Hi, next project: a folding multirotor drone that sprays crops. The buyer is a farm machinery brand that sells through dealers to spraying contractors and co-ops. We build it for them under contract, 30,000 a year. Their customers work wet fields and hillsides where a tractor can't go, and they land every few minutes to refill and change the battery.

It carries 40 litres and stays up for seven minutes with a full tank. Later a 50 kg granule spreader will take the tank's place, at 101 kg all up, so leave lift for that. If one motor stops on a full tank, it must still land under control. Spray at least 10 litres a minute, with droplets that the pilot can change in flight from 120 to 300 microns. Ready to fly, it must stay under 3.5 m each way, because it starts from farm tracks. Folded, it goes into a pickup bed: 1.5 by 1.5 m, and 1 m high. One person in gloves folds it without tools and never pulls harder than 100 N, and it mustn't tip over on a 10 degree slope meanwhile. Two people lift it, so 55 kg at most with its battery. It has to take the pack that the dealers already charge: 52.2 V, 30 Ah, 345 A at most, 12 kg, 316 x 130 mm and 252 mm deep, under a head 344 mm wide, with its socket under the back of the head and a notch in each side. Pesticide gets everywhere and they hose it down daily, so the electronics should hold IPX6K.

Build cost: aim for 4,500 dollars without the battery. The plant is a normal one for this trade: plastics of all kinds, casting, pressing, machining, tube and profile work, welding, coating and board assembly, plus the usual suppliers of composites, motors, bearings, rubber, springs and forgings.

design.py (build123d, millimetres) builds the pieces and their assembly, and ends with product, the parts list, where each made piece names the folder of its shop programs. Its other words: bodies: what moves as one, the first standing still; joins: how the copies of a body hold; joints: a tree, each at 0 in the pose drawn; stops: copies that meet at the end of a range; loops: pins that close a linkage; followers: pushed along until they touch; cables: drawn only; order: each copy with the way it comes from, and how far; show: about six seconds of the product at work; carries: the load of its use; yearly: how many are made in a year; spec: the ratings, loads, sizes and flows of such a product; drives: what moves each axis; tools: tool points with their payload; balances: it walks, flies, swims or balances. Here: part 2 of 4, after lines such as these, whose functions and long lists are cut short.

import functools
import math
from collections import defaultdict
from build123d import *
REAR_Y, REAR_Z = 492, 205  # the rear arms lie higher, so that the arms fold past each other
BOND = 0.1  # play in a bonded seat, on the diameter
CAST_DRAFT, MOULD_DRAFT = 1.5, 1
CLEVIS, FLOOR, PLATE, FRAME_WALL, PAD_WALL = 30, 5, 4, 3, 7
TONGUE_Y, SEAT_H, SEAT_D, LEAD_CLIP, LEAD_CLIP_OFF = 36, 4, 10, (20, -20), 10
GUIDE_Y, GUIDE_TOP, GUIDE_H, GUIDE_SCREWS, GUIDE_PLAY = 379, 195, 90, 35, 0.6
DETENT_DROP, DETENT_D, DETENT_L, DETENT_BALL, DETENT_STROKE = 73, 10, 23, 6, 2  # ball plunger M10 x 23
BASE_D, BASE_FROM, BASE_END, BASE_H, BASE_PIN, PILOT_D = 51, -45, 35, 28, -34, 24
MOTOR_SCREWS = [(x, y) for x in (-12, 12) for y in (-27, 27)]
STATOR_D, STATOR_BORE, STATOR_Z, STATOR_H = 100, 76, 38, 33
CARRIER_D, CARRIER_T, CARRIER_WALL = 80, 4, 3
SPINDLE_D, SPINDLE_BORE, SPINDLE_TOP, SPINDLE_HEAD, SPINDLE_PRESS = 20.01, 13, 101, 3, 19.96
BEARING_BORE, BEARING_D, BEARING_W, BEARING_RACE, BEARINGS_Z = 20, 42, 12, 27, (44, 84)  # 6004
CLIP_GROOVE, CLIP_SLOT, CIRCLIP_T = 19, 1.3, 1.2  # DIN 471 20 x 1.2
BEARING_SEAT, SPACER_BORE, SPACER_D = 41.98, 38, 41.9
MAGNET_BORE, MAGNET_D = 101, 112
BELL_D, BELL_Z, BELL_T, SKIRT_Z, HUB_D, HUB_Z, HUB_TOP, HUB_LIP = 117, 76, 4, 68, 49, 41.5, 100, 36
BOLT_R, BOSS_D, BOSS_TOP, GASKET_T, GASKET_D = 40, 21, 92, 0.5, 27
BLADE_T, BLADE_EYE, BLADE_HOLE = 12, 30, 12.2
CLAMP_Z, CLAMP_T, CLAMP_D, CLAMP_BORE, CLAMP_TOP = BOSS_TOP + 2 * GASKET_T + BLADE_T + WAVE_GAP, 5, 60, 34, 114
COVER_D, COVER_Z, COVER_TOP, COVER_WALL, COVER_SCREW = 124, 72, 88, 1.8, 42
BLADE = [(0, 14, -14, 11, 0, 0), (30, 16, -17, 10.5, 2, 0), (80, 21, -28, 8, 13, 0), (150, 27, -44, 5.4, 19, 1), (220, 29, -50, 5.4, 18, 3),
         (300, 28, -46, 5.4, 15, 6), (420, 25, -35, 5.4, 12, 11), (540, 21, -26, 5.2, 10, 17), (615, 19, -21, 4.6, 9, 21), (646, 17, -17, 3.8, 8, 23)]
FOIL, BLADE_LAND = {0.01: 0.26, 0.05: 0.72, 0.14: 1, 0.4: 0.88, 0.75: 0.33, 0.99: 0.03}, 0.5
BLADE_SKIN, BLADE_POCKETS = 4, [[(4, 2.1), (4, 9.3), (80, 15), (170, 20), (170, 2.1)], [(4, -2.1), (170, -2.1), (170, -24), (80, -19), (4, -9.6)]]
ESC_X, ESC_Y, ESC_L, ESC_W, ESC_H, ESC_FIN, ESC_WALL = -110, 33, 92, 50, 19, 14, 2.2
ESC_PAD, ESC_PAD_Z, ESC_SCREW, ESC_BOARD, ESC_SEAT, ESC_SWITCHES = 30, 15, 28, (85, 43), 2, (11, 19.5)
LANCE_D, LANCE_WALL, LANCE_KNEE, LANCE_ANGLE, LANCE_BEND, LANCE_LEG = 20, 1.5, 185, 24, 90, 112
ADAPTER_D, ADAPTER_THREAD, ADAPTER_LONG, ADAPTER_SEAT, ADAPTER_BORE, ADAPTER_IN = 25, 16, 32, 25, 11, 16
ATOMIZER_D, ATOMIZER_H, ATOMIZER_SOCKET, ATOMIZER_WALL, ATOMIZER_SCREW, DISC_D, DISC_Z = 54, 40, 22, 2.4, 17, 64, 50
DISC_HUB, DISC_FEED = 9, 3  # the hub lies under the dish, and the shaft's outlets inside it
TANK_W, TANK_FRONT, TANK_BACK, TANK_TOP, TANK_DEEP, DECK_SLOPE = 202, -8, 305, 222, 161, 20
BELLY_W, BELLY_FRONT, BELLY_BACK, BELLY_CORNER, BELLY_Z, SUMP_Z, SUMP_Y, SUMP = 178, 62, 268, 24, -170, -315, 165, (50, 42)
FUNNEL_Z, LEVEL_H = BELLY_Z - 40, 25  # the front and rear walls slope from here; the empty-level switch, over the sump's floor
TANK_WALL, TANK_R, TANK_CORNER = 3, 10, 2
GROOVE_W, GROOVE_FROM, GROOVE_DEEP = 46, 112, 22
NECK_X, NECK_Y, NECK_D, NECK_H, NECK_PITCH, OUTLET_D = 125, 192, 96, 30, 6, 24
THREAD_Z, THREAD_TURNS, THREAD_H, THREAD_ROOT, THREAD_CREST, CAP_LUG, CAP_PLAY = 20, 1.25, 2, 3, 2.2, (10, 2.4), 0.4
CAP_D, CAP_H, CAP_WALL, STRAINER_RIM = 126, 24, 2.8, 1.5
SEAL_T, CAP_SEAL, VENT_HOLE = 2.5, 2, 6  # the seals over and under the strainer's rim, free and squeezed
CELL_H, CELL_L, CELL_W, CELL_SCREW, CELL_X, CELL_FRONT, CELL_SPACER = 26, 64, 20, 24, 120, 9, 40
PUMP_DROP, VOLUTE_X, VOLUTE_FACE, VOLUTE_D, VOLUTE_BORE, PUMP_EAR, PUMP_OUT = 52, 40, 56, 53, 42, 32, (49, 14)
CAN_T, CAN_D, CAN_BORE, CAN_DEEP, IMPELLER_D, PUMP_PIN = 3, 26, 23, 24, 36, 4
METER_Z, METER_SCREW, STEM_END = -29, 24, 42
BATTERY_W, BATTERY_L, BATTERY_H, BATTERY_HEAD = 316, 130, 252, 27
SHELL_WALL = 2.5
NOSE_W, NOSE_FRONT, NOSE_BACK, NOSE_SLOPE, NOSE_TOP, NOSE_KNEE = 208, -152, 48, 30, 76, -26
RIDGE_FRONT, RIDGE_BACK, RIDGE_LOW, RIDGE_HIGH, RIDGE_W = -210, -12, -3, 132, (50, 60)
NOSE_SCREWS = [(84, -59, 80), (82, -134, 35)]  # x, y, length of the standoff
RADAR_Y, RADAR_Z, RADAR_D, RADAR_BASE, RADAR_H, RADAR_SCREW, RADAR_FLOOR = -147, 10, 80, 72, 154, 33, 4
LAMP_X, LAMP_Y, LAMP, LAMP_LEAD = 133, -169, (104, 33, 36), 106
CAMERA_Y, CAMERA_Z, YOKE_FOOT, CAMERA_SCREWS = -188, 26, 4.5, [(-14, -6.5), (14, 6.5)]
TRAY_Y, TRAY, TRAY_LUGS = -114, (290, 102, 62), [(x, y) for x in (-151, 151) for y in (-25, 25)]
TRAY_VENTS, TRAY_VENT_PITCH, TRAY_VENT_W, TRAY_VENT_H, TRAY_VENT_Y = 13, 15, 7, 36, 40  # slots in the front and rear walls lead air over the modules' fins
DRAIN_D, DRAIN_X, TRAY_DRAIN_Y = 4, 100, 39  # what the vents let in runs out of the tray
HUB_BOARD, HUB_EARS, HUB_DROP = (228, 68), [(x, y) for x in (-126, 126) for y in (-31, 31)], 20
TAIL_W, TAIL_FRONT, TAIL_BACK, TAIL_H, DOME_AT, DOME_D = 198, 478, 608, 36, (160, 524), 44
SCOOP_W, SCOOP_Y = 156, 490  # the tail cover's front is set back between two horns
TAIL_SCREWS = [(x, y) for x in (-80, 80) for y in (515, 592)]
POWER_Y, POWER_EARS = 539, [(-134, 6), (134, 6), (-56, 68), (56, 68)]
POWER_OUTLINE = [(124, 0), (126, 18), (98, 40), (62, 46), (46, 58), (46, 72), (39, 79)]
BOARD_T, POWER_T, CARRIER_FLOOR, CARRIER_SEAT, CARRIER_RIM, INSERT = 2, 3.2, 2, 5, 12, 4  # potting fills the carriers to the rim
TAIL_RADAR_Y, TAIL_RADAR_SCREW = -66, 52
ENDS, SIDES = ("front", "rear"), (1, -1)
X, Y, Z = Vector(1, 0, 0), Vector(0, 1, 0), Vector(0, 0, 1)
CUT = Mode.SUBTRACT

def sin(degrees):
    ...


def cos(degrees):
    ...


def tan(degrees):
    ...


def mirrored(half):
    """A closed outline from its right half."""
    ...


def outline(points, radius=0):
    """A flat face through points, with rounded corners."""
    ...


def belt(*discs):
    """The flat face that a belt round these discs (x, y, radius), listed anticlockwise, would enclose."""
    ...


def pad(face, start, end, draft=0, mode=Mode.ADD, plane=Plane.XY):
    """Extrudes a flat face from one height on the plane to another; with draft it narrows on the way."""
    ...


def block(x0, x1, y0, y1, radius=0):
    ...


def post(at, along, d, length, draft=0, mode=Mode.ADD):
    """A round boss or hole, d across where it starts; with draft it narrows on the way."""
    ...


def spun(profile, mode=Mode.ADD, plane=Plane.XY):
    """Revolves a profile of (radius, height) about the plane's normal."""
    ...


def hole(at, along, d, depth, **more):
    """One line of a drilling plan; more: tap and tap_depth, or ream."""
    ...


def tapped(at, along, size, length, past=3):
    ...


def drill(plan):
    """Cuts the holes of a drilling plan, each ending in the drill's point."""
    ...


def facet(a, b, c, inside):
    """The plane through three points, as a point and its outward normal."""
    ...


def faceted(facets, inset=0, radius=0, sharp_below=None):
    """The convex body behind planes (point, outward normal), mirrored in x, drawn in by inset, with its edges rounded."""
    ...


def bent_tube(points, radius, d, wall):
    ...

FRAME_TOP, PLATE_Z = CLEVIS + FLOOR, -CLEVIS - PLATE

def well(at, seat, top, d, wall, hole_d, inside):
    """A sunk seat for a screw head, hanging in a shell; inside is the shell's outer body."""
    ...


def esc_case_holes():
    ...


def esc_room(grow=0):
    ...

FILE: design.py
def make_controller_case(cast=False):
    """Finned tray, the heat sink of a speed controller."""
    with BuildPart() as case:
        pad(block(-ESC_L / 2, ESC_L / 2, -ESC_W / 2, ESC_W / 2, 4), 0, ESC_H, CAST_DRAFT)
        for i in SIDES:
            pad(block(i * ESC_SCREW - 3.5, i * ESC_SCREW + 3.5, -ESC_PAD - 0.25, ESC_PAD + 0.25), 0, ESC_H, 0.95)
        pad(*esc_room(), mode=CUT)
        for i in SIDES:  # ledges for the board
            pad(block(*sorted((i * (ESC_L / 2 - 1.5), i * (ESC_BOARD[0] / 2 - 2))), -8, 8), ESC_H - 1, ESC_SEAT + BOARD_T, 2.5)
        for x in ESC_SWITCHES:  # take the transistors' heat through a gap filler
            pad(block(x - 2.9, x + 2.9, -19, 19), ESC_H - 1, ESC_SEAT + BOARD_T + 1.6, 2.5)
        for n in range(-5, 6):
            pad(block(n * 8 - 1.4, n * 8 + 1.4, 2 - ESC_W / 2, ESC_W / 2 - 2), ESC_H, ESC_H + ESC_FIN, 2.5)
        if not cast:
            drill(esc_case_holes())
    return case.part


def controller_face():
    return block(-ESC_BOARD[0] / 2, ESC_BOARD[0] / 2, -ESC_BOARD[1] / 2, ESC_BOARD[1] / 2, 2)


def make_controller_board():
    with BuildPart() as board:
        pad(controller_face(), 0, BOARD_T)
    return board.part


# ---------------------------------------------------------------- rotor motor and blades (z from the tube's axis, for the upper motor)

STATOR_TOP = STATOR_Z + STATOR_H
BEARING_TOP = BEARINGS_Z[1] + BEARING_W


def stator_carrier_holes():
    return [hole((x, y, BASE_H + CARRIER_T), -Z, 5.5, CARRIER_T + 1) for x, y in MOTOR_SCREWS]


def make_stator_carrier(cast=False):
    """Holds the stator outside and the spindle in the middle."""
    seat, inner, floor = (STATOR_BORE - BOND) / 2, STATOR_BORE / 2 - CARRIER_WALL, BASE_H + CARRIER_T
    outside = [(seat + 1, STATOR_Z), (seat + 0.3, STATOR_TOP)] if cast else [(seat, STATOR_Z), (seat, STATOR_TOP - 0.5), (seat - 0.5, STATOR_TOP)]
    bore = [(SPINDLE_PRESS / 2 - 1, BEARINGS_Z[0]), (SPINDLE_PRESS / 2 - 0.3, BASE_H)] if cast else [(SPINDLE_PRESS / 2, BEARINGS_Z[0]), (SPINDLE_PRESS / 2, BASE_H)]
    with BuildPart() as carrier:
        spun([(CARRIER_D / 2, BASE_H), (CARRIER_D / 2 - 0.3, STATOR_Z), *outside, (inner + 0.8, STATOR_TOP), (inner - 0.3, floor + 1), (inner - 1.3, floor),
              (17.3, floor), (16.3, floor + 1), (16, HUB_Z - 1), (13.2, HUB_Z - 1), (13, BEARINGS_Z[0]), *bore])
        with BuildSketch(Plane.XY.offset(floor)) as vents:
            with Locations((-26, 0), (26, 0)):
                Circle(6.5)
        extrude(vents.sketch, -CARRIER_T, taper=5, mode=CUT)
        if not cast:
            drill(stator_carrier_holes())
    return carrier.part


SPINDLE_FOOT, SPINDLE_THREAD = BASE_H - SPINDLE_HEAD, 19


def make_spindle():
    """Fixed and hollow: under the rear arms the hose runs through it. Its head centres the motor on the base."""
    r, head, groove = SPINDLE_D / 2, PILOT_D / 2 - 0.02, BEARING_TOP
    with BuildPart() as spindle:
        spun([(SPINDLE_BORE / 2, SPINDLE_FOOT), (head, SPINDLE_FOOT), (head, BASE_H), (r, BASE_H), (r, groove), (CLIP_GROOVE / 2, groove), (CLIP_GROOVE / 2, groove + CLIP_SLOT), (r, groove + CLIP_SLOT),
              (r, SPINDLE_TOP - 0.6), (r - 0.6, SPINDLE_TOP), (ADAPTER_THREAD / 2, SPINDLE_TOP), (ADAPTER_THREAD / 2, SPINDLE_TOP - SPINDLE_THREAD), (7.25, SPINDLE_TOP - SPINDLE_THREAD),
              (7.25, SPINDLE_TOP - SPINDLE_THREAD - 4), (SPINDLE_BORE / 2, SPINDLE_TOP - SPINDLE_THREAD - 4.45)])
    return spindle.part


def make_stator():
    """Laminated 36-slot stack with its windings."""
    with BuildPart() as stator:
        spun([(STATOR_BORE / 2, STATOR_Z), (41, STATOR_Z), (42, STATOR_Z - 4), (47, STATOR_Z - 4), (48, STATOR_Z), (STATOR_D / 2, STATOR_Z), (STATOR_D / 2, STATOR_TOP),
              (48, STATOR_TOP), (47, STATOR_TOP + 4), (42, STATOR_TOP + 4), (41, STATOR_TOP), (STATOR_BORE / 2, STATOR_TOP)])
        with BuildSketch(Plane.XY.offset(STATOR_Z)) as slots:
            with PolarLocations(STATOR_D / 2, 36):
                Rectangle(3, 2)
        extrude(slots.sketch, STATOR_H, mode=CUT)
    return stator.part


def make_ring(bore, d, z0, z1):
    with BuildPart() as ring:
        spun([(bore / 2, z0), (d / 2, z0), (d / 2, z1), (bore / 2, z1)])
    return ring.part


def bell_holes():
    return [tapped((k * BOLT_R, 0, BOSS_TOP), -Z, 8, BOSS_TOP - BELL_Z + 2.5, 0.5) for k in SIDES] + [tapped((0, k * COVER_SCREW, BELL_Z + BELL_T), -Z, 3, BELL_T + 1.5, 0.5) for k in SIDES]


def make_bell(cast=False):
    """Turns on the two bearings; carries the magnet ring below and the blade bolts above."""
    top, seat, r = BELL_Z + BELL_T, BEARING_SEAT / 2, HUB_D / 2
    skirt = [(MAGNET_D / 2 - 0.3, SKIRT_Z), (MAGNET_D / 2 - 0.8, BELL_Z)] if cast else [((MAGNET_D + BOND) / 2, SKIRT_Z), ((MAGNET_D + BOND) / 2, BELL_Z)]
    bore = [(seat - 0.3, HUB_TOP), (seat - 1.55, BEARINGS_Z[0])] if cast else [(seat + 0.5, HUB_TOP), (seat, HUB_TOP - 0.5), (seat, BEARINGS_Z[0])]
    with BuildPart() as bell:
        spun([(HUB_LIP / 2, HUB_Z), (r - 0.6, HUB_Z), (r + 0.4, BELL_Z - 1.5), (r + 1.9, BELL_Z), *skirt[::-1], (BELL_D / 2, SKIRT_Z), (BELL_D / 2 - 0.3, top - 1.5), (BELL_D / 2 - 1.8, top),
              (r + 1.5, top), (r + 0.3, top + 1.5), (r - 0.2, HUB_TOP), *bore, (HUB_LIP / 2, BEARINGS_Z[0])])
        for k in SIDES:
            post((k * BOLT_R, 0, top), Z, BOSS_D, BOSS_TOP - top, 2)
            for y in (-5.5, 5.5):  # ribs and a gusset lead the blade's moment into the hub
                pad(block(*sorted((k * (r - 1.5), k * (BOLT_R - 4))), y - 2.5, y + 2.5), top, COVER_TOP - COVER_WALL - 0.7, 3)
            pad(block(*sorted((k * (r - 1.5), k * (STATOR_BORE / 2 - CARRIER_WALL - 1))), -3, 3), BELL_Z, BELL_Z - 10, 3)
            post((k * BOLT_R, 0, BOSS_TOP), -Z, 6.4, BOSS_TOP - BELL_Z, 2.4, CUT)
        for angle in (42, 68, 112, 138):  # cooling air
            for k in SIDES:
                post((COVER_SCREW * cos(angle), k * COVER_SCREW * sin(angle), top), -Z, 15, BELL_T, 5, CUT)
        if not cast:
            drill(bell_holes())
    return bell.part


def cover_body(inset):
    r, top = COVER_D / 2 - inset, COVER_TOP - inset
    with BuildPart() as body:
        with BuildSketch(Plane.XZ) as profile:
            add(outline([(0, COVER_Z), (r, COVER_Z), (r - 0.4, top - 5 + inset * 0.4), (r - 9, top), (0, top)]))
            fillet([v for v in profile.vertices() if v.X > 0 and v.Y > COVER_Z + 1], 5 - inset)
        revolve(axis=Axis.Z)
    return body.part


def make_motor_cover():
    """Sheds spray from the bell; the hub and the two blade bosses stand through it."""
    with BuildPart() as cover:
        add(cover_body(0))
        add(cover_body(COVER_WALL), mode=CUT)
        post((0, 0, COVER_TOP), -Z, HUB_D + 1.5, COVER_WALL, mode=CUT)
        for k in SIDES:
            post((k * BOLT_R, 0, COVER_TOP), -Z, BOSS_D + 1, 4, mode=CUT)
            well((0, k * COVER_SCREW), BELL_Z + BELL_T + COVER_WALL, COVER_TOP - 0.5, 6.4, COVER_WALL, 3.4, cover_body(0))
    return cover.part


def make_blade_clamp():
    """Bridges both blade roots; its spigot centres it in the bell and stands over the outer bearing."""
    top, r, foot = CLAMP_Z + CLAMP_T, CLAMP_BORE / 2, BEARING_TOP + 0.3
    with BuildPart() as clamp:
        pad(belt((-BOLT_R, 0, 13), (0, -0.5, CLAMP_D / 2), (BOLT_R, 0, 13), (0, 0.5, CLAMP_D / 2)), CLAMP_Z, top, 8)
        spun([(0, foot), (BEARING_D / 2 - 0.25, foot), (BEARING_D / 2, CLAMP_Z), (r + 7, CLAMP_Z), (r + 7, top), (r + 6, CLAMP_TOP), (0, CLAMP_TOP)])
        spun([(0, foot), (r + 1.5, foot), (r + 1, CLAMP_TOP - 2), (r, CLAMP_TOP - 2), (r, CLAMP_TOP), (0, CLAMP_TOP)], CUT)
        for k in SIDES:
            post((k * BOLT_R, 0, top), -Z, 8.9, CLAMP_T, 4, CUT)
    return clamp.part


def make_hub_cap():
    """Its bead snaps under the step in the clamp."""
    r, top = CLAMP_BORE / 2, CLAMP_TOP
    with BuildPart() as cap:
        spun([(0, top + 0.5), (r - 1.7, top), (r - 1.5, top - 4), (r - 0.3, top - 4), (r + 0.6, top - 2.4), (r, top - 2), (r, top), (r + 5.9, top), (r + 5.85, top + 1), (r + 4.9, top + 1.8), (0, top + 2.3)])
    return cap.part


def blade_rows(count=24):
    """The blade's table at even steps, on curves that pass through its rows."""
    rates = [[(v - u) / (b[0] - a[0]) for u, v in zip(a, b)] for a, b in zip(BLADE, BLADE[1:])]
    slopes = [rates[0], *([2 * p * q / (p + q) if p * q > 0 else 0 for p, q in zip(a, b)] for a, b in zip(rates, rates[1:])), rates[-1]]
    rows = []
    for i in range(count):
        s = BLADE[-1][0] * i / (count - 1)
        k = min(sum(row[0] <= s for row in BLADE), len(BLADE) - 1) - 1
        h = BLADE[k + 1][0] - BLADE[k][0]
        t = (s - BLADE[k][0]) / h
        rows.append([(1 + 2 * t) * (1 - t) ** 2 * a + t * (1 - t) ** 2 * h * p + t * t * (3 - 2 * t) * b + t * t * (t - 1) * h * q for a, b, p, q in zip(BLADE[k], BLADE[k + 1], slopes[k], slopes[k + 1])])
    return rows


def camber(row, share, hand):
    """A point of the mean line, from the leading edge (0) to the trailing edge (1)."""
    s, lead, trail, _, pitch, rise = row
    y, foil = lead + (trail - lead) * share, min(s / 110, 1)
    return Vector(s, hand * y, rise + y * tan(pitch) + foil * 0.14 * (lead - trail) * share * (1 - share))


def blade_section(row, hand):
    """An oval at the shank and an aerofoil further out, with a narrow land on each edge."""
    foil, shares, faces = min(row[0] / 110, 1), list(FOIL), []
    for face in SIDES:
        points = []
        for share in shares:
            oval = 2 * math.sqrt(share * (1 - share))
            full = (1 - foil) * oval**0.6 + foil * FOIL[share]
            points.append(camber(row, share, hand) + Z * (face * max(row[3] * full, BLADE_LAND) / 2))
        faces.append(Edge.make_spline(points, parameters=shares))
    upper, lower = faces
    return Wire([upper, Edge.make_line(upper @ 1, lower @ 1), lower, Edge.make_line(lower @ 0, upper @ 0)])


@functools.cache
def blade_body(hand):
    return Solid.make_loft([blade_section(row, hand) for row in blade_rows()])


def blade_pockets(hand):
    """Core the thick root and the eye out from below, under an even skin."""
    with BuildPart() as pockets:
        for points in BLADE_POCKETS:
            pad(outline([(x, hand * y) for x, y in points], 2), -12, 12, 1)
        add(Pos(0, 0, -BLADE_SKIN) * blade_body(hand), mode=Mode.INTERSECT)
        post((0, 0, 12), -Z, BLADE_EYE + 0.4, 24, 1, CUT)
        with BuildSketch(Plane.XY.offset(-BLADE_T / 2)) as sectors:
            Circle(BLADE_EYE / 2 - 2.8)
            Circle(BLADE_HOLE / 2 + 2.6, mode=CUT)
            for angle in (45, -45):
                Rectangle(BLADE_EYE, 2, rotation=angle, mode=CUT)
        extrude(sectors.sketch, BLADE_T - BLADE_SKIN + 0.4, taper=1)
    return pockets.part


def make_blade(hand):
    """Origin on the pivot; hand 1 turns anticlockwise seen from above."""
    with BuildPart() as blade:
        add(blade_body(hand))
        r = BLADE_EYE / 2
        spun([(0, -BLADE_T / 2), (r - 0.3, -BLADE_T / 2), (r, 0), (r - 0.3, BLADE_T / 2), (0, BLADE_T / 2)])
        add(blade_pockets(hand), mode=CUT)
        post((0, 0, -BLADE_T / 2), Z, BLADE_HOLE, BLADE_T, mode=CUT)
    return blade.part


# ---------------------------------------------------------------- spray lance

ADAPTER_Z = SPINDLE_TOP + 2.8 + 3  # shoulder, clear of the lock nut


def make_lance_adapter():
    """Screws into the lower spindle."""
    r, tip, end = ADAPTER_D / 2 - 0.25, SPINDLE_TOP - ADAPTER_IN, ADAPTER_Z + ADAPTER_LONG
    with BuildPart() as adapter:
        spun([(ADAPTER_BORE / 2, tip), (ADAPTER_THREAD / 2 - 1, tip), (ADAPTER_THREAD / 2, tip + 1), (ADAPTER_THREAD / 2, ADAPTER_Z - 2.5), (ADAPTER_THREAD / 2 - 1.1, ADAPTER_Z - 2.5), (ADAPTER_THREAD / 2 - 1.1, ADAPTER_Z),
              (r, ADAPTER_Z), (r, end), ((LANCE_D + BOND) / 2 + 0.5, end), ((LANCE_D + BOND) / 2, end - 0.5), ((LANCE_D + BOND) / 2, end - ADAPTER_SEAT), (ADAPTER_BORE / 2, end - ADAPTER_SEAT)])
    return adapter.part


LANCE_WAY = Vector(-sin(LANCE_ANGLE), 0, cos(LANCE_ANGLE))
LANCE_POINTS = [Vector(0, 0, ADAPTER_Z + ADAPTER_LONG - ADAPTER_SEAT), Vector(0, 0, LANCE_KNEE), Vector(0, 0, LANCE_KNEE) + LANCE_WAY * LANCE_LEG]


def make_lance():
    with BuildPart() as lance:
        bent_tube(LANCE_POINTS, LANCE_BEND, LANCE_D, LANCE_WALL)
    return lance.part


def make_atomizer_housing():
    """Origin on the lance's end, z down the lance."""
    r, seat, w = ATOMIZER_D / 2, (LANCE_D + BOND) / 2, ATOMIZER_WALL
    with BuildPart() as housing:
        spun([(7.5, 0), (seat, 0), (seat + 0.2, -ATOMIZER_SOCKET), (seat + 2.2, -ATOMIZER_SOCKET), (seat + 2.6, 0), (r - 6, 0), (r - 2, 4), (r, ATOMIZER_H), (r - w, ATOMIZER_H), (r - 2 - w, 5), (r - 7, w), (7.5, w)])
        for k in SIDES:
            post((k * ATOMIZER_SCREW, 0, 0), Z, 3.4, w, mode=CUT)
    return housing.part


SHAFT_END = DISC_Z + DISC_HUB


def make_atomizer_disc():
    """Liquid runs out over the dish and is cut into droplets by the teeth on its rim."""
    r = DISC_D / 2
    with BuildPart() as disc:
        spun([(1.7, SHAFT_END + 2), (1.7, DISC_Z), (6, DISC_Z), (r - 5, DISC_Z - 3), (r, DISC_Z - 3), (r - 0.1, DISC_Z - 1.2), (r - 5, DISC_Z - 1.2), (7.2, DISC_Z + 2), (6.1, DISC_Z + 3), (5.9, SHAFT_END + 2)])
        pad(shaft_flat(0.15), DISC_Z, SHAFT_END, 0.55, CUT)
        with BuildSketch(Plane.XY.offset(DISC_Z - 3)) as teeth:
            with PolarLocations(r - 2.2, 36):
                Rectangle(3, 1.6)
        extrude(teeth.sketch, -3, mode=Mode.ADD)
    return disc.part


def shaft_flat(grow=0):
    """The 8 mm motor shaft with its flat."""
    with BuildSketch() as shape:
        Circle(4 + grow)
        add(block(3.2 + grow, 6, -5, 5), mode=CUT)
    return shape.sketch


ATOMIZER_TAPS = [tapped((k * ATOMIZER_SCREW, 0, ATOMIZER_WALL), Z, 3, 7, 1) for k in SIDES]
DISC_TAP = [tapped((0, 0, SHAFT_END), -Z, 3, 5, 1)]


def make_atomizer_motor():
    with BuildPart() as motor:
        post((0, 0, ATOMIZER_WALL), Z, 40, 34)
        spun([(0, ATOMIZER_WALL), *((r, ATOMIZER_WALL - z) for r, z in ((3.1, 0), (3.1, 4), (3.6, 4), (3.1, 9), (3.6, 9), (2.9, 14), (0, 14)))])  # barbed nipple for 6 mm bore
        post((0, 0, -12), Z, 4.6, 50, mode=CUT)
        post((0, 0, 26), Z, 8.1, 12, mode=CUT)
        drill(ATOMIZER_TAPS)
    return motor.part


def make_atomizer_shaft():
    with BuildPart() as shaft:
        post((0, 0, 26), Z, 8, DISC_Z - 26.5)
        pad(shaft_flat(), DISC_Z - 0.5, SHAFT_END)
        post((0, 0, 26), Z, 5, DISC_Z - 25.5, mode=CUT)
        for out in (X + Y, X - Y):  # the liquid leaves here, onto the dish
            post(Z * (DISC_Z - DISC_FEED / 2) - out * 5, out, DISC_FEED, 15, mode=CUT)
        drill(DISC_TAP)
    return shaft.part


# ---------------------------------------------------------------- tank and pumps (in the body's axes)

DECK_UP = Vector(0, -sin(DECK_SLOPE), cos(DECK_SLOPE))


def deck_z(y):
    return TANK_TOP + (y - TANK_FRONT) * tan(DECK_SLOPE)


NECK = Plane((NECK_X, NECK_Y, deck_z(NECK_Y)), x_dir=X, z_dir=DECK_UP)
LEDGE_Z = FRAME_TOP + CELL_SPACER + CELL_H + (CELL_FRONT - TANK_FRONT) * tan(DECK_SLOPE)
LEDGE = ((0, TANK_FRONT, LEDGE_Z), (0, -sin(DECK_SLOPE), -cos(DECK_SLOPE)))  # sits on the front load cell


@functools.cache
def tank_body(inset):
    """Faceted head above the frame, a belly between the side tubes and a funnel to the sump."""
    middle = (0, 150, 200)
    head = [((0, TANK_FRONT, TANK_TOP), DECK_UP), ((0, TANK_FRONT, TANK_TOP - TANK_DEEP), -DECK_UP), LEDGE, ((0, TANK_FRONT, 0), -Y), ((0, TANK_BACK, 0), Y), ((TANK_W, 0, 0), X),
            ((TANK_W - 66, TANK_FRONT, 0), (80, -66, 0)), ((TANK_W, TANK_BACK - 30, 0), (1, 1, 0)),
            facet((0, TANK_FRONT + 16, deck_z(TANK_FRONT + 16)), (1, TANK_FRONT + 16, deck_z(TANK_FRONT + 16)), (0, TANK_FRONT - 6, TANK_TOP - 34), middle),
            facet((168, 25, deck_z(25)), (186, 250, deck_z(250)), (TANK_W, 58, deck_z(58) - 58), middle)]
    belly = [((0, 0, deck_z(0) - 60), DECK_UP), ((0, 0, SUMP_Z), -Z), ((BELLY_W, 0, 0), X), ((0, BELLY_FRONT, 0), -Y), ((0, BELLY_BACK, 0), Y),
             ((BELLY_W, BELLY_FRONT + BELLY_CORNER, 0), (1, -1, 0)), ((BELLY_W, BELLY_BACK - BELLY_CORNER, 0), (1, 1, 0)),
             facet((BELLY_W, 0, BELLY_Z), (BELLY_W, 1, BELLY_Z), (SUMP[0], 0, SUMP_Z), middle),
             facet((0, BELLY_FRONT, FUNNEL_Z), (1, BELLY_FRONT, FUNNEL_Z), (0, SUMP_Y - SUMP[1], SUMP_Z), middle),
             facet((0, BELLY_BACK, FUNNEL_Z), (1, BELLY_BACK, FUNNEL_Z), (0, SUMP_Y + SUMP[1], SUMP_Z), middle)]
    start, end = Vector(0, GROOVE_FROM, deck_z(GROOVE_FROM)), Vector(0, TANK_BACK, deck_z(TANK_BACK) - GROOVE_DEEP)
    groove = [facet(start, end, start + X, (0, 200, 500)), ((0, 0, 420), Z), ((0, GROOVE_FROM - 60, 0), -Y), ((0, TANK_BACK + 60, 0), Y),
              facet((GROOVE_W - 12, GROOVE_FROM, start.Z), (GROOVE_W - 8, TANK_BACK, end.Z), (GROOVE_W + 2, TANK_BACK, end.Z + GROOVE_DEEP), (0, 200, 300))]
    with BuildPart() as body:
        add(faceted(head, inset, TANK_R))
        add(faceted(belly, inset, TANK_R))
        fillet(body.edges(Select.NEW), TANK_CORNER + inset)
        add(faceted(groove, -inset, 5), mode=CUT)  # room for the hand at the battery's handle
        post(NECK.origin - DECK_UP * 20, DECK_UP, NECK_D - 2 * inset, NECK_H + 20 + inset)
        fillet(body.edges(Select.NEW), TANK_CORNER + inset)
    return body.part


def tank_holes():
    return [hole((0, SUMP_Y, SUMP_Z), Z, OUTLET_D, TANK_WALL + 2), hole(LEVEL_AT, LEVEL_IN, 16, TANK_WALL + 2)]


FUNNEL_UP = Vector(0, BELLY_FRONT - SUMP_Y + SUMP[1], FUNNEL_Z - SUMP_Z).normalized()  # along the funnel's front wall
LEVEL_AT, LEVEL_IN = Vector(0, SUMP_Y - SUMP[1], SUMP_Z) + FUNNEL_UP * (LEVEL_H / FUNNEL_UP.Z), FUNNEL_UP.cross(X)


def neck_thread():
    """The coarse thread that the cap's lugs run under."""
    r, start = NECK_D / 2, THREAD_Z - NECK_PITCH / 24
    section = outline([(r - 0.5, start - THREAD_ROOT / 2 - 0.1), (r + THREAD_H, start - THREAD_CREST / 2), (r + THREAD_H, start + THREAD_CREST / 2), (r - 0.5, start + THREAD_ROOT / 2 + 0.1)])
    helix = Edge.make_helix(NECK_PITCH, THREAD_TURNS * NECK_PITCH, r, center=(0, 0, start))
    return NECK.location * Rot(0, 0, -15) * Solid.sweep(Plane.XZ.location * section, helix, is_frenet=True)


def make_tank():
    with BuildPart() as tank:
        add(tank_body(0))
        add(neck_thread())
        add(tank_body(TANK_WALL), mode=CUT)
        drill(tank_holes())
    return tank.part


STRAINER_Z = NECK_H + 0.1 + CAP_SEAL  # on the trimmed neck and its seal
CAP_Z = STRAINER_Z + STRAINER_RIM + CAP_SEAL  # the cap's underside, along the neck


CAP_BORE, SEAL_BORE = NECK_D + 2 * (THREAD_H + CAP_PLAY), NECK_D - 12


def cap_lugs():
    """The upper face of each lug."""
    return [Plane((Rot(0, 0, angle) * Pos(NECK_D / 2 + CAP_PLAY, 0, THREAD_Z - THREAD_ROOT / 2 - 0.05 + NECK_PITCH * angle / 360 - CAP_Z))) for angle in (0, 120, 240)]


def lug_windows():
    """The cavity forms the lugs' upper faces through these, outside the seal"""
    with BuildPart() as windows:
        for lug in cap_lugs():
            pad(block(-0.1, THREAD_H + 0.3, -CAP_LUG[0] / 2 - 0.1, CAP_LUG[0] / 2 + 0.1), 0, CAP_H, -0.6, plane=lug)
    return windows.part


def make_tank_cap():
    """Origin on its underside; a spigot holds the seal, an inner skirt carries three lugs for the neck's thread, an outer one the grip."""
    r, w, bore, spigot = CAP_D / 2, CAP_WALL, CAP_BORE / 2, SEAL_BORE / 2 + 0.1
    with BuildPart() as cap:
        spun([(0, 0), (spigot - 1.6, 0), (spigot - 1.5, -3), (spigot, -3), (spigot, 0), (bore, 0), (bore + 0.2, 4 - CAP_H), (bore + w - 0.3, 4 - CAP_H), (bore + w, 0),
              (r - 5, 0), (r - w - 0.6, -2.5), (r - w, w - CAP_H), (r, w - CAP_H), (r - 0.7, -1), (r - 4, w), (0, w)])
        for lug in cap_lugs():
            pad(block(0, THREAD_H + 1, -CAP_LUG[0] / 2, CAP_LUG[0] / 2), 0, -CAP_LUG[1], plane=lug)
        add(lug_windows(), mode=CUT)
        for n in range(12):
            post(((r - 1) * cos(30 * n), (r - 1) * sin(30 * n), w - CAP_H), Z, 4.4, CAP_H - w - 2, MOULD_DRAFT)
        post((0, 0, w), Z, 26, 1.2, 30)
        post((0, 0, w + 1.2), -Z, VENT_HOLE + 6, 2, 10, CUT)
        post((0, 0, 0), Z, VENT_HOLE, w, mode=CUT)
    return cap.part


def make_tank_vent():
    """Lets air in as the tank empties, and no liquid out."""
    r, top = VENT_HOLE / 2, CAP_WALL - 0.8
    with BuildPart() as vent:
        spun([(1, top + 1.2), (r + 1.8, top + 1.2), (r + 1.8, top), (r + 0.25, top), (r + 0.25, 0), (r + 0.8, -0.3), (r - 0.5, -3), (1, -8), (0.3, -8), (1, -3)])
    return vent.part


def make_strainer():
    r = NECK_D / 2 - TANK_WALL - 1
    with BuildPart() as strainer:
        spun([(NECK_D / 2 - 0.3, STRAINER_RIM), (r - 1, STRAINER_RIM), (r - 10, -89), (0, -89), (0, -90), (r - 9, -90), (r, 0), (NECK_D / 2 - 0.3, 0)])
    return strainer.part


def volute_room(side):
    """Inlet, chamber and O-ring step of one pump."""
    return [(0, 0), (6.6, 0), (7, VOLUTE_X + 3), (VOLUTE_BORE / 2 - 0.2, VOLUTE_X + 4.5), (VOLUTE_BORE / 2, VOLUTE_FACE - 1.6), (23.7, VOLUTE_FACE - 1.6), (23.7, VOLUTE_FACE), (0, VOLUTE_FACE)], Plane((0, 0, 0), x_dir=Z, z_dir=X * side)


def make_pump_body():
    """Welded under the sump: one inlet, two pump chambers, and a web for the flowmeter and the adapter. Origin on the pumps' axis."""
    with BuildPart() as body:
        spun([(0, -11), (11, -10), (15, -6), (15, PUMP_DROP - 5), (28, PUMP_DROP - 3), (28, PUMP_DROP), (0, PUMP_DROP)])
        pad(block(-VOLUTE_X - 4, VOLUTE_X + 4, METER_Z - 10, PUMP_DROP - 14, 3), -1.5, 1.5, plane=Plane.XZ)
        for side in SIDES:
            spun([(0, 0), (10, 0), (10, VOLUTE_X), (VOLUTE_D / 2 - 2, VOLUTE_X + 1.5), (VOLUTE_D / 2 - 2, VOLUTE_FACE - 5), (VOLUTE_D / 2, VOLUTE_FACE - 3.5), (VOLUTE_D / 2, VOLUTE_FACE), (0, VOLUTE_FACE)], plane=volute_room(side)[1])
            for k in SIDES:
                spun([(0, VOLUTE_X - 1), (4, VOLUTE_X), (4, VOLUTE_FACE), (0, VOLUTE_FACE)], plane=Plane((0, 0, k * PUMP_EAR), z_dir=X * side))
                pad(block(*sorted((side * VOLUTE_X, side * VOLUTE_FACE)), *sorted((k * 23, k * PUMP_EAR))), -1.5, 1.5, plane=Plane.XZ)
            post((side * PUMP_OUT[0], STEM_END, PUMP_OUT[1]), -Y, 9.9, 30, -0.55)  # stem for a 10 mm push-in union
        for side in SIDES:
            spun(volute_room(side)[0], CUT, volute_room(side)[1])
            post((side * PUMP_OUT[0], STEM_END, PUMP_OUT[1]), -Y, 6.8, 34, 0.6, CUT)
            post((side * METER_SCREW, -2, METER_Z), Y, 3.4, 4, mode=CUT)
            for k in SIDES:
                post((side * VOLUTE_FACE, 0, k * PUMP_EAR), -X * side, 2.9, 13, 0.6, CUT)
        post((0, 0, PUMP_DROP), -Z, OUTLET_D, PUMP_DROP + 7, MOULD_DRAFT, CUT)
    return body.part


def pump_flange():
    return belt((-PUMP_EAR, 0, 5), (0, -0.5, VOLUTE_D / 2 - 0.5), (PUMP_EAR, 0, 5), (0, 0.5, VOLUTE_D / 2 - 0.5))


def make_pump_can():
    """Closes a pump chamber."""
    r, spigot = CAN_BORE / 2, VOLUTE_BORE / 2 - 0.2
    with BuildPart() as can:
        pad(pump_flange(), 0, CAN_T)
        spun([(0, 0), (spigot - 2, 0), (spigot - 2, -3), (spigot, -3), (spigot, 0), (spigot, 1), (CAN_D / 2 + 0.2, 1), (CAN_D / 2 + 0.2, CAN_T), (CAN_D / 2 - 0.1, CAN_DEEP + 1.8), (4.1, CAN_DEEP + 1.8), (4, PIN_SEAT + 2), (0, PIN_SEAT + 2)])
        spun([(0, 0), (r + 0.2, 0), (r - 0.1, CAN_DEEP), (4.1, CAN_DEEP), (4, CAN_DEEP - 2), (PUMP_PIN / 2 - 0.02, CAN_DEEP - 2), (PUMP_PIN / 2 - 0.02, PIN_SEAT), (0, PIN_SEAT)], CUT)
        for k in SIDES:
            post((k * PUMP_EAR, 0, 0), Z, 3.9, CAN_T, mode=CUT)
    return can.part


IMPELLER_Z, IMPELLER_TIP, MAGNET_FLAT = -5, -10.9, 3.9
PIN_HEAD, PIN_FOOT, PIN_SEAT = (7, 1.5), IMPELLER_Z - 0.3, CAN_DEEP + 6


def make_impeller():
    """Six radial vanes on a back plate."""
    with BuildPart() as impeller:
        spun([(PUMP_PIN / 2 + 0.1, IMPELLER_Z), (IMPELLER_D / 2, IMPELLER_Z), (IMPELLER_D / 2, IMPELLER_Z + 2), (5.6, IMPELLER_Z + 2), (5.5, 5), (4.5, 5), (4.33, CAN_DEEP - 2.3), (PUMP_PIN / 2 + 0.35, CAN_DEEP - 2.3), (PUMP_PIN / 2 + 0.1, IMPELLER_Z + 3)])
        pad(block(MAGNET_FLAT, 8, -5, 5), 5, CAN_DEEP, -0.6, CUT)
        with BuildSketch(Plane.XY.offset(IMPELLER_Z)) as vanes:
            with PolarLocations(12.2, 6):
                Rectangle(11, 1.8)
        extrude(vanes.sketch, IMPELLER_TIP - IMPELLER_Z, taper=MOULD_DRAFT)
    return impeller.part


def make_pump_spindle():
    """Its head takes the impeller's pull toward the inlet."""
    r, head = PUMP_PIN / 2, PIN_HEAD[0] / 2
    with BuildPart() as spindle:
        spun([(0, PIN_FOOT - PIN_HEAD[1]), (head - 0.4, PIN_FOOT - PIN_HEAD[1]), (head, PIN_FOOT - PIN_HEAD[1] + 0.4), (head, PIN_FOOT), (r, PIN_FOOT), (r, PIN_SEAT - 0.6), (r - 0.3, PIN_SEAT), (0, PIN_SEAT)])
    return spindle.part

def make_pump_magnet():
    with BuildPart() as magnet:
        spun([(4.5 + BOND / 4, 5), (CAN_BORE / 2 - 0.8, 5), (CAN_BORE / 2 - 0.8, CAN_DEEP - 4), (4.5 + BOND / 4, CAN_DEEP - 4)])
        pad(block(MAGNET_FLAT + BOND / 4, 6, -4, 4), 5, CAN_DEEP - 4)
    return magnet.part


def make_hose_union():
    """Origin on the end of the pump's stem."""
    with BuildPart() as union:
        spun([(5.1, -14), (7, -14), (7, -12), (9, -12), (9, 2), (7.5, 6), (7.5, 20), (6, 20), (6, 22), (3, 22), (3, 0), (4.93, 0), (5.03, -11)])
    return union.part


def make_pump_drive():
    with BuildPart() as drive:
        pad(pump_flange(), CAN_T, CAN_T + 3)
        spun([(0, CAN_T), (23, CAN_T), (23, 38), (21, 40), (21, 68), (19, 70), (0, 70)])
        post((0, 0, CAN_T), Z, CAN_D + 0.6, PIN_SEAT, mode=CUT)
        for k in SIDES:
            post((k * PUMP_EAR, 0, CAN_T), Z, 3.9, 3, mode=CUT)
    return drive.part


METER_TAPS = [tapped((k * METER_SCREW, 0, 0), Z, 3, 8, 1) for k in SIDES]
METER_PORTS, METER_DEEP = (8, 24), 30


def make_flowmeter():
    with BuildPart() as meter:
        pad(block(-35, 35, -14, 14, 4), 0, METER_DEEP)
        for x in METER_PORTS:
            for k in SIDES:
                spun([(0, METER_DEEP), (7, METER_DEEP), (7, METER_DEEP + 10), (6, METER_DEEP + 10), (6, METER_DEEP + 12), (0, METER_DEEP + 12)], plane=Plane((k * x, 0, 0)))  # push-in port for 8 mm tube
        drill(METER_TAPS)
    return meter.part


def make_spray_adapter():
    with BuildPart() as module:
        pad(block(-36, 36, -14, 14, 4), 0, 20)
        for k in SIDES:
            post((k * METER_SCREW, 0, 0), Z, 3.4, 20, mode=CUT)
            post((k * METER_SCREW, 0, 4.5), Z, 8, 20, mode=CUT)
        post((0, 0, 20), Z, 14, 8)
    return module.part


def make_level_switch():
    with BuildPart() as switch:
        spun([(0, -12), (6, -12), (6, -3), (12, -3), (12, 0), (8.5, 0), (8.5, TANK_WALL + 0.6), (9.4, TANK_WALL + 1.2), (5, TANK_WALL + 8), (5, 22), (0, 22)])
    return switch.part


def make_load_cell():
    """Beam cell with a sloping pad that the tank's ledge lies on."""
    with BuildPart() as cell:
        pad(block(-CELL_L / 2, CELL_L / 2, -CELL_W / 2, CELL_W / 2, 3), 0, 6)
        pad(block(-17, 17, -CELL_W / 2, CELL_W / 2), 6, 2 * CELL_H)
        split(bisect_by=Plane((0, 0, CELL_H), z_dir=DECK_UP), keep=Keep.BOTTOM)
        for k in SIDES:
            post((k * CELL_SCREW, 0, 0), Z, 4.5, 6, mode=CUT)
            post((k * 7, -CELL_W, 10), Y, 7, 2 * CELL_W, mode=CUT)
    return cell.part


PLUG_Y, PLUG_SEAL = POWER_Y - 69 - GUIDE_Y, 1  # the lip seal fills the gap under the battery


def make_battery():
    """Origin under its head, which rests on the guides and reaches back over the plug."""
    w, l = BATTERY_W / 2, BATTERY_L / 2
    with BuildPart() as battery:
        pad(block(-w, w, -l, l, 12), 0, -BATTERY_H)
        pad(outline(mirrored([(w + 14, -l + 1), (w + 14, l - 1), (50, l - 1), (46, PLUG_Y + 12)]), 5), 0, BATTERY_HEAD)
        pad(block(-32, 32, PLUG_Y - 3.2, PLUG_Y + 3.2), 0, 15, mode=CUT)  # socket
        for k in SIDES:
            for notch in ([(w, 3 - DETENT_DROP), (w - 3, -DETENT_DROP), (w, -3 - DETENT_DROP)], [(w, 8 - BATTERY_H), (w - 3, -BATTERY_H), (w, -BATTERY_H)]):  # detent and lead-in
                pad(outline([(k * x, z) for x, z in notch]), -l, l, mode=CUT, plane=Plane.XZ)
            post((k * 55, -20, BATTERY_HEAD), Z, 20, 28)
            for n in range(-5, 6):  # cooling slots
                pad(block(n * 24 - 5, n * 24 + 5, k * l - 3, k * l + 3), -30, 20 - BATTERY_H, mode=CUT)
        post((-65, -20, BATTERY_HEAD + 30), X, 22, 130)  # handle
        post((110, -20, BATTERY_HEAD), Z, 18, 2)  # power button
    return battery.part


# ---------------------------------------------------------------- nose, tail and boards (in the body's axes)


def nose_z(y):
    return min(NOSE_TOP + (y - NOSE_KNEE) * tan(NOSE_SLOPE), NOSE_TOP)


def ridge_flank():
    low, high = Vector(RIDGE_W[0], RIDGE_FRONT, RIDGE_LOW), Vector(RIDGE_W[1], RIDGE_BACK, RIDGE_HIGH)
    return low, high, high + Vector(20, 0, -46)


@functools.cache
def nose_body(inset):
    """Two sloping shoulders with a ridge between them."""
    inside, below = (0, -60, 0), ((0, 0, -CLEVIS - 20), -Z)
    low, high, _ = ridge_flank()
    shoulders = [below, ((0, NOSE_KNEE, NOSE_TOP), (0, -sin(NOSE_SLOPE), cos(NOSE_SLOPE))), ((0, 0, NOSE_TOP), Z), ((0, NOSE_BACK, 0), (0, 1, tan(2))), ((0, NOSE_FRONT, -CLEVIS), (0, -1, tan(6))),
                 ((NOSE_W + 2, -50, 0), (1, 0.03, tan(3))), facet((NOSE_W + 2, -50, 0), (NOSE_W - 14, NOSE_FRONT, 0), (NOSE_W - 2, -50, 50), inside),
                 facet((NOSE_W - 24, NOSE_KNEE, NOSE_TOP), (NOSE_W - 40, NOSE_FRONT, nose_z(NOSE_FRONT)), (NOSE_W, NOSE_KNEE, NOSE_TOP - 20), inside)]
    ridge = [below, facet(low, high, low + X, inside), facet(*ridge_flank(), inside), ((0, RIDGE_FRONT, -CLEVIS), (0, -1, tan(4))), ((0, RIDGE_BACK, LEDGE_Z), (0, 1, tan(2)))]
    with BuildPart() as body:
        add(faceted(shoulders, inset, 9, -CLEVIS - 10))
        add(faceted(ridge, inset, 7, -CLEVIS - 10))
    return body.part


def nose_rim():
    """What lies under the cover's rim, which steps up over the latch rods and the frame."""
    return outline([(-300, -150), (-300, -CLEVIS), (-88, -CLEVIS), (-84, 8), (-70, 8), (-66, FRAME_TOP + 2), (150, FRAME_TOP + 2), (150, -150)])


def nose_windows():
    """Open to the rim: the lamps' leads, the stereo cameras' view and the load cell's way."""
    leads = [(block(x - 6, x + 6, NOSE_FRONT - 6, NOSE_FRONT + 10), -CLEVIS - 1, -14, 3) for x in (-LAMP_LEAD, LAMP_LEAD)]
    return [*leads, (block(-44, 44, RIDGE_FRONT - 8, RIDGE_FRONT + 8), -CLEVIS - 1, -13, 3), (block(-40, 40, -6, NOSE_BACK + 8), FRAME_TOP, NOSE_TOP + 2, 3)]


def vent_plane(side):
    """On the ridge's flank, between two of the cover's screws."""
    low, high, down = ridge_flank()
    normal = facet(low, high, down, (0, -60, 0))[1]
    spot = low + (high - low) * 0.57 + (down - high) * 0.56
    flip = lambda v: Vector(side * v.X, v.Y, v.Z)
    return Plane(flip(spot), x_dir=flip(high - low), z_dir=flip(normal))


def radar_screws():
    return [(RADAR_SCREW * cos(a), RADAR_Y + RADAR_SCREW * sin(a)) for a in (30, 150, 270)]


def vent_slot(side):
    """Seen along the pull."""
    return outline([tuple(vent_plane(side).from_local_coords(p))[:2] for p in ((-38, -9), (38, -9), (38, 9), (-38, 9))], 2)


def make_nose_cover():
    with BuildPart() as cover:
        add(nose_body(0))
        add(nose_body(SHELL_WALL), mode=CUT)
        post((0, RADAR_Y, RADAR_Z - 1), -Z, RADAR_D, RADAR_FLOOR - 1, 10)
        well((0, RADAR_Y), RADAR_Z, RIDGE_HIGH, RADAR_D + 2, SHELL_WALL, 16, nose_body(0))
        post((0, RADAR_Y, RADAR_Z), -Z, 16, RADAR_FLOOR, -3, CUT)
        for side in SIDES:
            for x, y, long in NOSE_SCREWS:
                well((side * x, y), long - CLEVIS + SHELL_WALL, NOSE_TOP, 9, SHELL_WALL, 4.5, nose_body(0))
            pad(vent_slot(side), 0, RIDGE_HIGH, -0.6, CUT)
        for x, y in radar_screws():
            post((x, y, RADAR_Z), -Z, 3.4, RADAR_FLOOR, mode=CUT)
        pad(nose_rim(), -300, 300, mode=CUT, plane=Plane.YZ)
        for window in nose_windows():
            pad(*window, mode=CUT)
    return cover.part


def tray_body(inset):
    with BuildPart() as body:
        pad(block(inset - TRAY[0] / 2, TRAY[0] / 2 - inset, inset - TRAY[1] / 2, TRAY[1] / 2 - inset, 12 - inset), 0, TRAY[2] - inset, 3)
        fillet(body.edges().group_by(Axis.Z)[-1], 7 - inset)
    return body.part


def make_nose_tray():
    """The lower nose cover, under the cable board."""
    with BuildPart() as tray:
        add(tray_body(0))
        for x, y in TRAY_LUGS:
            pad(belt((x, y, 6), (x - math.copysign(8, x), y, 6)), 0, 3)
            post((x, y, 0), Z, 3.4, 3, mode=CUT)
        add(tray_body(SHELL_WALL), mode=CUT)
        for i in SIDES:
            for k in SIDES:
                post((i * DRAIN_X, k * TRAY_DRAIN_Y, TRAY[2]), -Z, DRAIN_D, 2 * SHELL_WALL, mode=CUT)
        with BuildSketch(Plane.XY.offset(TRAY[2])) as vents:
            with GridLocations(TRAY_VENT_PITCH, TRAY_VENT_Y + TRAY[1] / 2, TRAY_VENTS, 2):
                Rectangle(TRAY_VENT_W, TRAY[1] / 2 - TRAY_VENT_Y)
        extrude(vents.sketch, -TRAY_VENT_H, taper=MOULD_DRAFT, mode=CUT)
    return tray.part


RADAR_TAPS = [tapped((x, y - RADAR_Y, 0), Z, 3, 7, 1) for x, y in radar_screws()]
RADOME_SEAT = 8


def make_radar_base():
    r = RADAR_D / 2
    with BuildPart() as base:
        spun([(0, 0), (r - 1, 0), (r, 2), (r, RADAR_BASE), (r - 2.1, RADAR_BASE), (r - 2.1, RADAR_BASE + RADOME_SEAT), (5.05, RADAR_BASE + RADOME_SEAT), (5.05, RADAR_BASE - 12), (0, RADAR_BASE - 12)])
        drill(RADAR_TAPS)
    return base.part


def make_radar_antenna():
    with BuildPart() as antenna:
        post((0, 0, RADAR_BASE - 12), Z, 10, 22)
        pad(block(-31, 31, -6, 6, 2), RADAR_BASE + RADOME_SEAT + 2, RADAR_H - 10)
    return antenna.part


def radome_profile(inset):
    r, step = RADAR_D / 2 - inset, RADAR_BASE + 34
    return [(0, RADAR_BASE), (r, RADAR_BASE), (r - 0.5, step - inset / 2), (r - 1.5, step + 2 - inset / 2), (r - 2.5, RADAR_H - 4 - inset / 2), (r - 6 + inset / 2, RADAR_H - inset), (0, RADAR_H - inset)]


def make_radome():
    with BuildPart() as dome:
        spun(radome_profile(0))
        spun(radome_profile(1.9), CUT)
    return dome.part


def make_lamp():
    """Lamp with two dark lenses; it rounds off a corner of the nose, and its top carries the shoulder's slope on."""
    w, l, h = LAMP[0] / 2, LAMP[1] / 2, LAMP[2]
    facets = [((0, 0, 0), -Z), ((0, l, 0), Y), ((0, -l, 0), (0, -1, tan(6))), ((w, 0, 0), (1, 0, tan(8))), ((0, l, h), (0, -sin(NOSE_SLOPE), cos(NOSE_SLOPE))),
              ((w - 14, -l, 0), (1, -1, tan(8))), ((w - 18, l, h), (0.6, -sin(NOSE_SLOPE), cos(NOSE_SLOPE)))]
    with BuildPart() as lamp:
        add(faceted(facets, 0, 4, 1))
        for k in SIDES:
            post((k * 18, 3 - l, 8.5), -Y, 11, 4)
        drill(LAMP_TAPS)
    return lamp.part


LAMP_TAPS = [tapped((k * 35, 0, 0), Z, 3, 7, 1) for k in SIDES]
STEREO_TAPS = [tapped((k * 30, 0, 0), Z, 3, 7, 1) for k in SIDES]


def make_stereo_unit():
    with BuildPart() as unit:
        pad(block(-40, 40, -12, 12, 3), 0, 15)
        for k in SIDES:
            post((k * 32, -12, 8), -Y, 11, 6)
        drill(STEREO_TAPS)
    return unit.part


def make_camera_yoke():
    """Hangs under the nose tip; origin on its foot, z down."""
    with BuildPart() as yoke:
        pad(block(-24, 24, -10, 10, 2), 0, YOKE_FOOT)
        for k in SIDES:
            pad(belt((0, 6, 6), (0, CAMERA_Z, 8)), k * 18, k * 24, plane=Plane.YZ)
        for x, y in CAMERA_SCREWS:
            post((x, y, 0), Z, 3.4, YOKE_FOOT, mode=CUT)
        post((-21, 0, CAMERA_Z), X, 6.1, 42, mode=CUT)
    return yoke.part


def make_camera_head():
    with BuildPart() as head:
        post((-10, 0, CAMERA_Z), X, 26, 20)
        post((-21, 0, CAMERA_Z), X, 6, 42)
        post((0, 0, CAMERA_Z), Y, 14, 17)
    return head.part


TAIL_Z = REAR_Z - PLATE_Z


@functools.cache
def tail_body(inset):
    """A low hood with a sunk middle panel and a dome over each positioning antenna."""
    top, inside = TAIL_Z + TAIL_H, (0, 550, TAIL_Z)
    hood = [((0, 0, TAIL_Z - 20), -Z), ((0, 0, top), Z), ((0, TAIL_FRONT, TAIL_Z), (0, -1, tan(3))), ((0, TAIL_BACK, TAIL_Z), (0, 1, tan(8))), ((TAIL_W, 0, TAIL_Z), (1, 0, tan(10))),
            facet((TAIL_W, TAIL_BACK - 56, TAIL_Z), (TAIL_W - 44, TAIL_BACK, TAIL_Z), (TAIL_W - 8, TAIL_BACK - 56, top), inside), ((0, TAIL_FRONT + 18, top), (0, -1, 1)),
            ((TAIL_W - 12, TAIL_FRONT, TAIL_Z), (1, -1, tan(8)))]
    scoop = [((0, 0, TAIL_Z - 30), -Z), ((0, 0, top + 30), Z), ((0, TAIL_FRONT - 30, 0), -Y), ((0, SCOOP_Y, TAIL_Z), (0, 1, -tan(20))), ((SCOOP_W, 0, TAIL_Z), (1, 0, -tan(5)))]
    panel = [((0, 0, top - 5), -Z), ((0, 0, top + 30), Z), ((0, TAIL_FRONT - 30, 0), -Y), ((0, TAIL_BACK + 30, 0), Y), ((60, 0, top - 5), (1, 0, -1))]
    r = DOME_D / 2 - inset
    with BuildPart() as body:
        add(faceted(hood, inset, 7, TAIL_Z - 10))
        add(faceted(panel, -inset), mode=CUT)
        add(faceted(scoop, -inset), mode=CUT)
        for side in SIDES:
            spun([(0, top - 12), (r + 0.5, top - 12), (r - 1, top + 8 - inset / 2), (r - 6 + inset / 2, top + 13 - inset), (0, top + 13 - inset)], plane=Plane((side * DOME_AT[0], DOME_AT[1], 0)))
    return body.part


def make_tail_cover():
    with BuildPart() as cover:
        add(tail_body(0))
        add(tail_body(SHELL_WALL), mode=CUT)
        split(bisect_by=Plane.XY.offset(TAIL_Z))
        for spot in TAIL_SCREWS:
            well(spot, TAIL_Z + SHELL_WALL, TAIL_Z + TAIL_H, 6.6, SHELL_WALL, 3.4, tail_body(0))
        pad(belt((-36, SCOOP_Y + 22, 4), (36, SCOOP_Y + 22, 4)), TAIL_Z + 26, TAIL_Z + TAIL_H, mode=CUT)  # vent
    return cover.part


def make_tail_radar():
    with BuildPart() as radar:
        pad(block(-TAIL_RADAR_SCREW - 7, TAIL_RADAR_SCREW + 7, -12, 12, 5), 0, 4)
        pad(block(-44, 44, -38, 22, 10), 0, 58, 4)
        for k in SIDES:
            post((k * TAIL_RADAR_SCREW, 0, 0), Z, 4.5, 4, mode=CUT)
    return radar.part


# Sockets, each drawn with its plug: kind -> width, length, corner radius, height.
SOCKETS = {"Power socket": (16, 28, 7.9, 26), "Link socket": (20, 22, 4, 24), "Payload socket": (22, 20, 4, 24), "Signal socket": (17, 15, 4, 22), "Sensor socket": (13, 13, 6.4, 20), "Radar socket": (8, 16, 3.9, 16)}
POWER_SOCKETS = {"M4 power": ("Power socket", -51, 22), "M1 power": ("Power socket", -17, 22), "M2 power": ("Power socket", 17, 22), "M3 power": ("Power socket", 51, 22),
                 "M4 signal": ("Payload socket", -108, 13), "M3 signal": ("Payload socket", 108, 13), "link S": ("Link socket", -80, 29), "link P": ("Link socket", 80, 29),
                 "M4 detector": ("Sensor socket", -80, 9), "M3 detector": ("Sensor socket", 80, 9)}
HUB_SOCKETS = {"tail radar": ("Radar socket", -107, 17), "M2 signal": ("Signal socket", -85, 22), "M2 detector": ("Sensor socket", -65, 22), "load cells": ("Signal socket", -37, 23),
               "M1 detector": ("Sensor socket", 48, 24), "M1 signal": ("Signal socket", 68, 24), "spray": ("Payload socket", 100, 19), "lamp 1": ("Sensor socket", -102, -20),
               "link P": ("Link socket", -63, -7), "top radar": ("Radar socket", -31, -4), "link S": ("Link socket", 63, -12), "lamp 2": ("Sensor socket", 102, -20)}
BATTERY_PLUG, POWER_SLOT, RTK_AT, RTK = (0, 69), (0, 47), (11, -11), (62, 40, 12)
POWER_SLOT_SIZE, BLADE_TAB, BLADE_TAB_X, POWER_PIN, POWER_PIN_Y = (28, 8), (26, 2.4), 19, 5, 6
POWER_BOARD_SCREWS = [(-34, 50), (34, 50), (-34, 5), (34, 5)]
HUB_BOARD_SCREWS = [(-109, -4), (109, 0), (-48, -28), (48, -28), (18, 28)]
MODULES = {"Radio module": -76, "Avionics module": 0, "Spray control module": 76}
MODULE, MODULE_SCREW, MODULE_PLUG = (68, 54, 17), 31, (4, -14)


def make_socket(kind):
    w, l, r, h = SOCKETS[kind]
    with BuildPart() as socket:
        pad(block(-w / 2, w / 2, -l / 2, l / 2, r), 0, 0.6 * h)
        pad(block(1.5 - w / 2, w / 2 - 1.5, 1.5 - l / 2, l / 2 - 1.5, r - 1.5), 0.6 * h, h)
        pad(block(-2, 2, 0, l / 2), 0.5 * h, 0.85 * h)  # key and latch
    return socket.part


def make_battery_plug():
    with BuildPart() as plug:
        pad(block(-35, 35, -7, 7, 2), 0, GUIDE_TOP - POWER_BOARD_Z - POWER_T - PLUG_SEAL)
        pad(block(-31.8, 31.8, -3, 3), 0, GUIDE_TOP - POWER_BOARD_Z - POWER_T + 12)
    return plug.part


def make_plug_seal():
    """Lies round the battery plug's blade; drawn as the battery presses it."""
    with BuildPart() as seal:
        pad(block(-35, 35, -7, 7, 2), 0, PLUG_SEAL)
        pad(block(-32.2, 32.2, -3.3, 3.3), 0, PLUG_SEAL, mode=CUT)
    return seal.part


POWER_CARRIER_Z = REAR_Z - CLEVIS + SEAT_H
POWER_BOARD_Z = POWER_CARRIER_Z + CARRIER_SEAT


def power_face():
    return outline(mirrored(POWER_OUTLINE), 2)


def hub_face():
    return block(-HUB_BOARD[0] / 2, HUB_BOARD[0] / 2, -HUB_BOARD[1] / 2, HUB_BOARD[1] / 2, 3)


def slot_face(x, y, long, wide):
    return belt((x - (long - wide) / 2, y, wide / 2), (x + (long - wide) / 2, y, wide / 2))


def make_power_board():
    with BuildPart() as board:
        add(make_board(power_face(), POWER_BOARD_SCREWS, POWER_T))
        pad(slot_face(*POWER_SLOT, *POWER_SLOT_SIZE), 0, POWER_T, mode=CUT)
        for k in SIDES:
            pad(slot_face(k * BLADE_TAB_X, BATTERY_PLUG[1], *BLADE_TAB), 0, POWER_T, mode=CUT)
            for kind, x, y in POWER_SOCKETS.values():
                if kind == "Power socket":
                    post((x, y + k * POWER_PIN_Y, 0), Z, POWER_PIN, POWER_T, mode=CUT)
    return board.part


def make_board(face, screws, thick):
    with BuildPart() as board:
        pad(face, 0, thick)
        for x, y in screws:
            post((x, y, 0), Z, 3.2, thick, mode=CUT)
    return board.part


def module_plug(x=0, way=1, play=0):
    x, y = x + MODULE_PLUG[0], way * MODULE_PLUG[1]
    return block(x - 3.5 - play, x + 3.5 + play, y - 10 - play, y + 10 + play, 1)


def make_carrier(face, ears, screws, below=()):
    """The tray that a board is screwed into, on brass inserts, and potted in, with an ear at each corner."""
    grown = lambda by: Face(face.outer_wire().offset_2d(by))
    with BuildPart() as carrier:
        pad(grown(3), 0, CARRIER_RIM, MOULD_DRAFT)
        for x, y in ears:
            pad(belt((x, y, 6.5), (x - math.copysign(12, x), y, 6.5)), 0, 3)
        for x, y in below:
            pad(belt((x, y, 4.5), (x, y - math.copysign(4, y), 4.5)), 0, CARRIER_SEAT, MOULD_DRAFT)
        pad(grown(0.8), CARRIER_RIM, CARRIER_FLOOR, MOULD_DRAFT, CUT)
        for x, y in [*screws, *below]:
            post((x, y, CARRIER_FLOOR), Z, 8, CARRIER_SEAT - CARRIER_FLOOR)
            post((x, y, 0), Z, 4, CARRIER_SEAT, mode=CUT)
        for x, y in ears:
            post((x, y, 0), Z, 4.5, 3, mode=CUT)
        for x in MODULES.values() if below else ():
            pad(module_plug(x, 1, 1.7), CARRIER_FLOOR, CARRIER_SEAT)  # a dam keeps the potting out of the plug's way
            pad(module_plug(x, 1, 0.5), 0, CARRIER_SEAT, mode=CUT)
    return carrier.part


MODULE_SPOTS = [(x, k * MODULE_SCREW) for x in MODULES.values() for k in SIDES]


def make_module():
    """Sealed, finned case; origin on its gasket, z away from the board."""
    with BuildPart() as module:
        pad(block(-MODULE[0] / 2, MODULE[0] / 2, -MODULE[1] / 2, MODULE[1] / 2, 5), 0, MODULE[2], 2)
        pad(belt((0, -MODULE_SCREW, 4), (0, MODULE_SCREW, 4)), 0, 2)
        for k in SIDES:
            post((0, k * MODULE_SCREW, 0), Z, 3.2, 2, mode=CUT)
        pad(module_plug(way=-1), 0, -CARRIER_SEAT)
        for n in range(-3, 4):
            pad(block(n * 8 - 2, n * 8 + 2, -22, 22), MODULE[2], MODULE[2] - 3, mode=CUT)
    return module.part


def make_rtk_module():
    with BuildPart() as module:
        pad(block(-RTK[0] / 2, RTK[0] / 2, -RTK[1] / 2, RTK[1] / 2, 4), 0, RTK[2], 4)
    return module.part


def make_detector():
    with BuildPart() as detector:
        pad(block(-5, 5, -5, 5, 1), 0, 3)
        pad(block(4, 13, -5, 5, 1), 0, 12)
        post((0, 0, 0), Z, 3.4, 3, mode=CUT)
    return detector.part
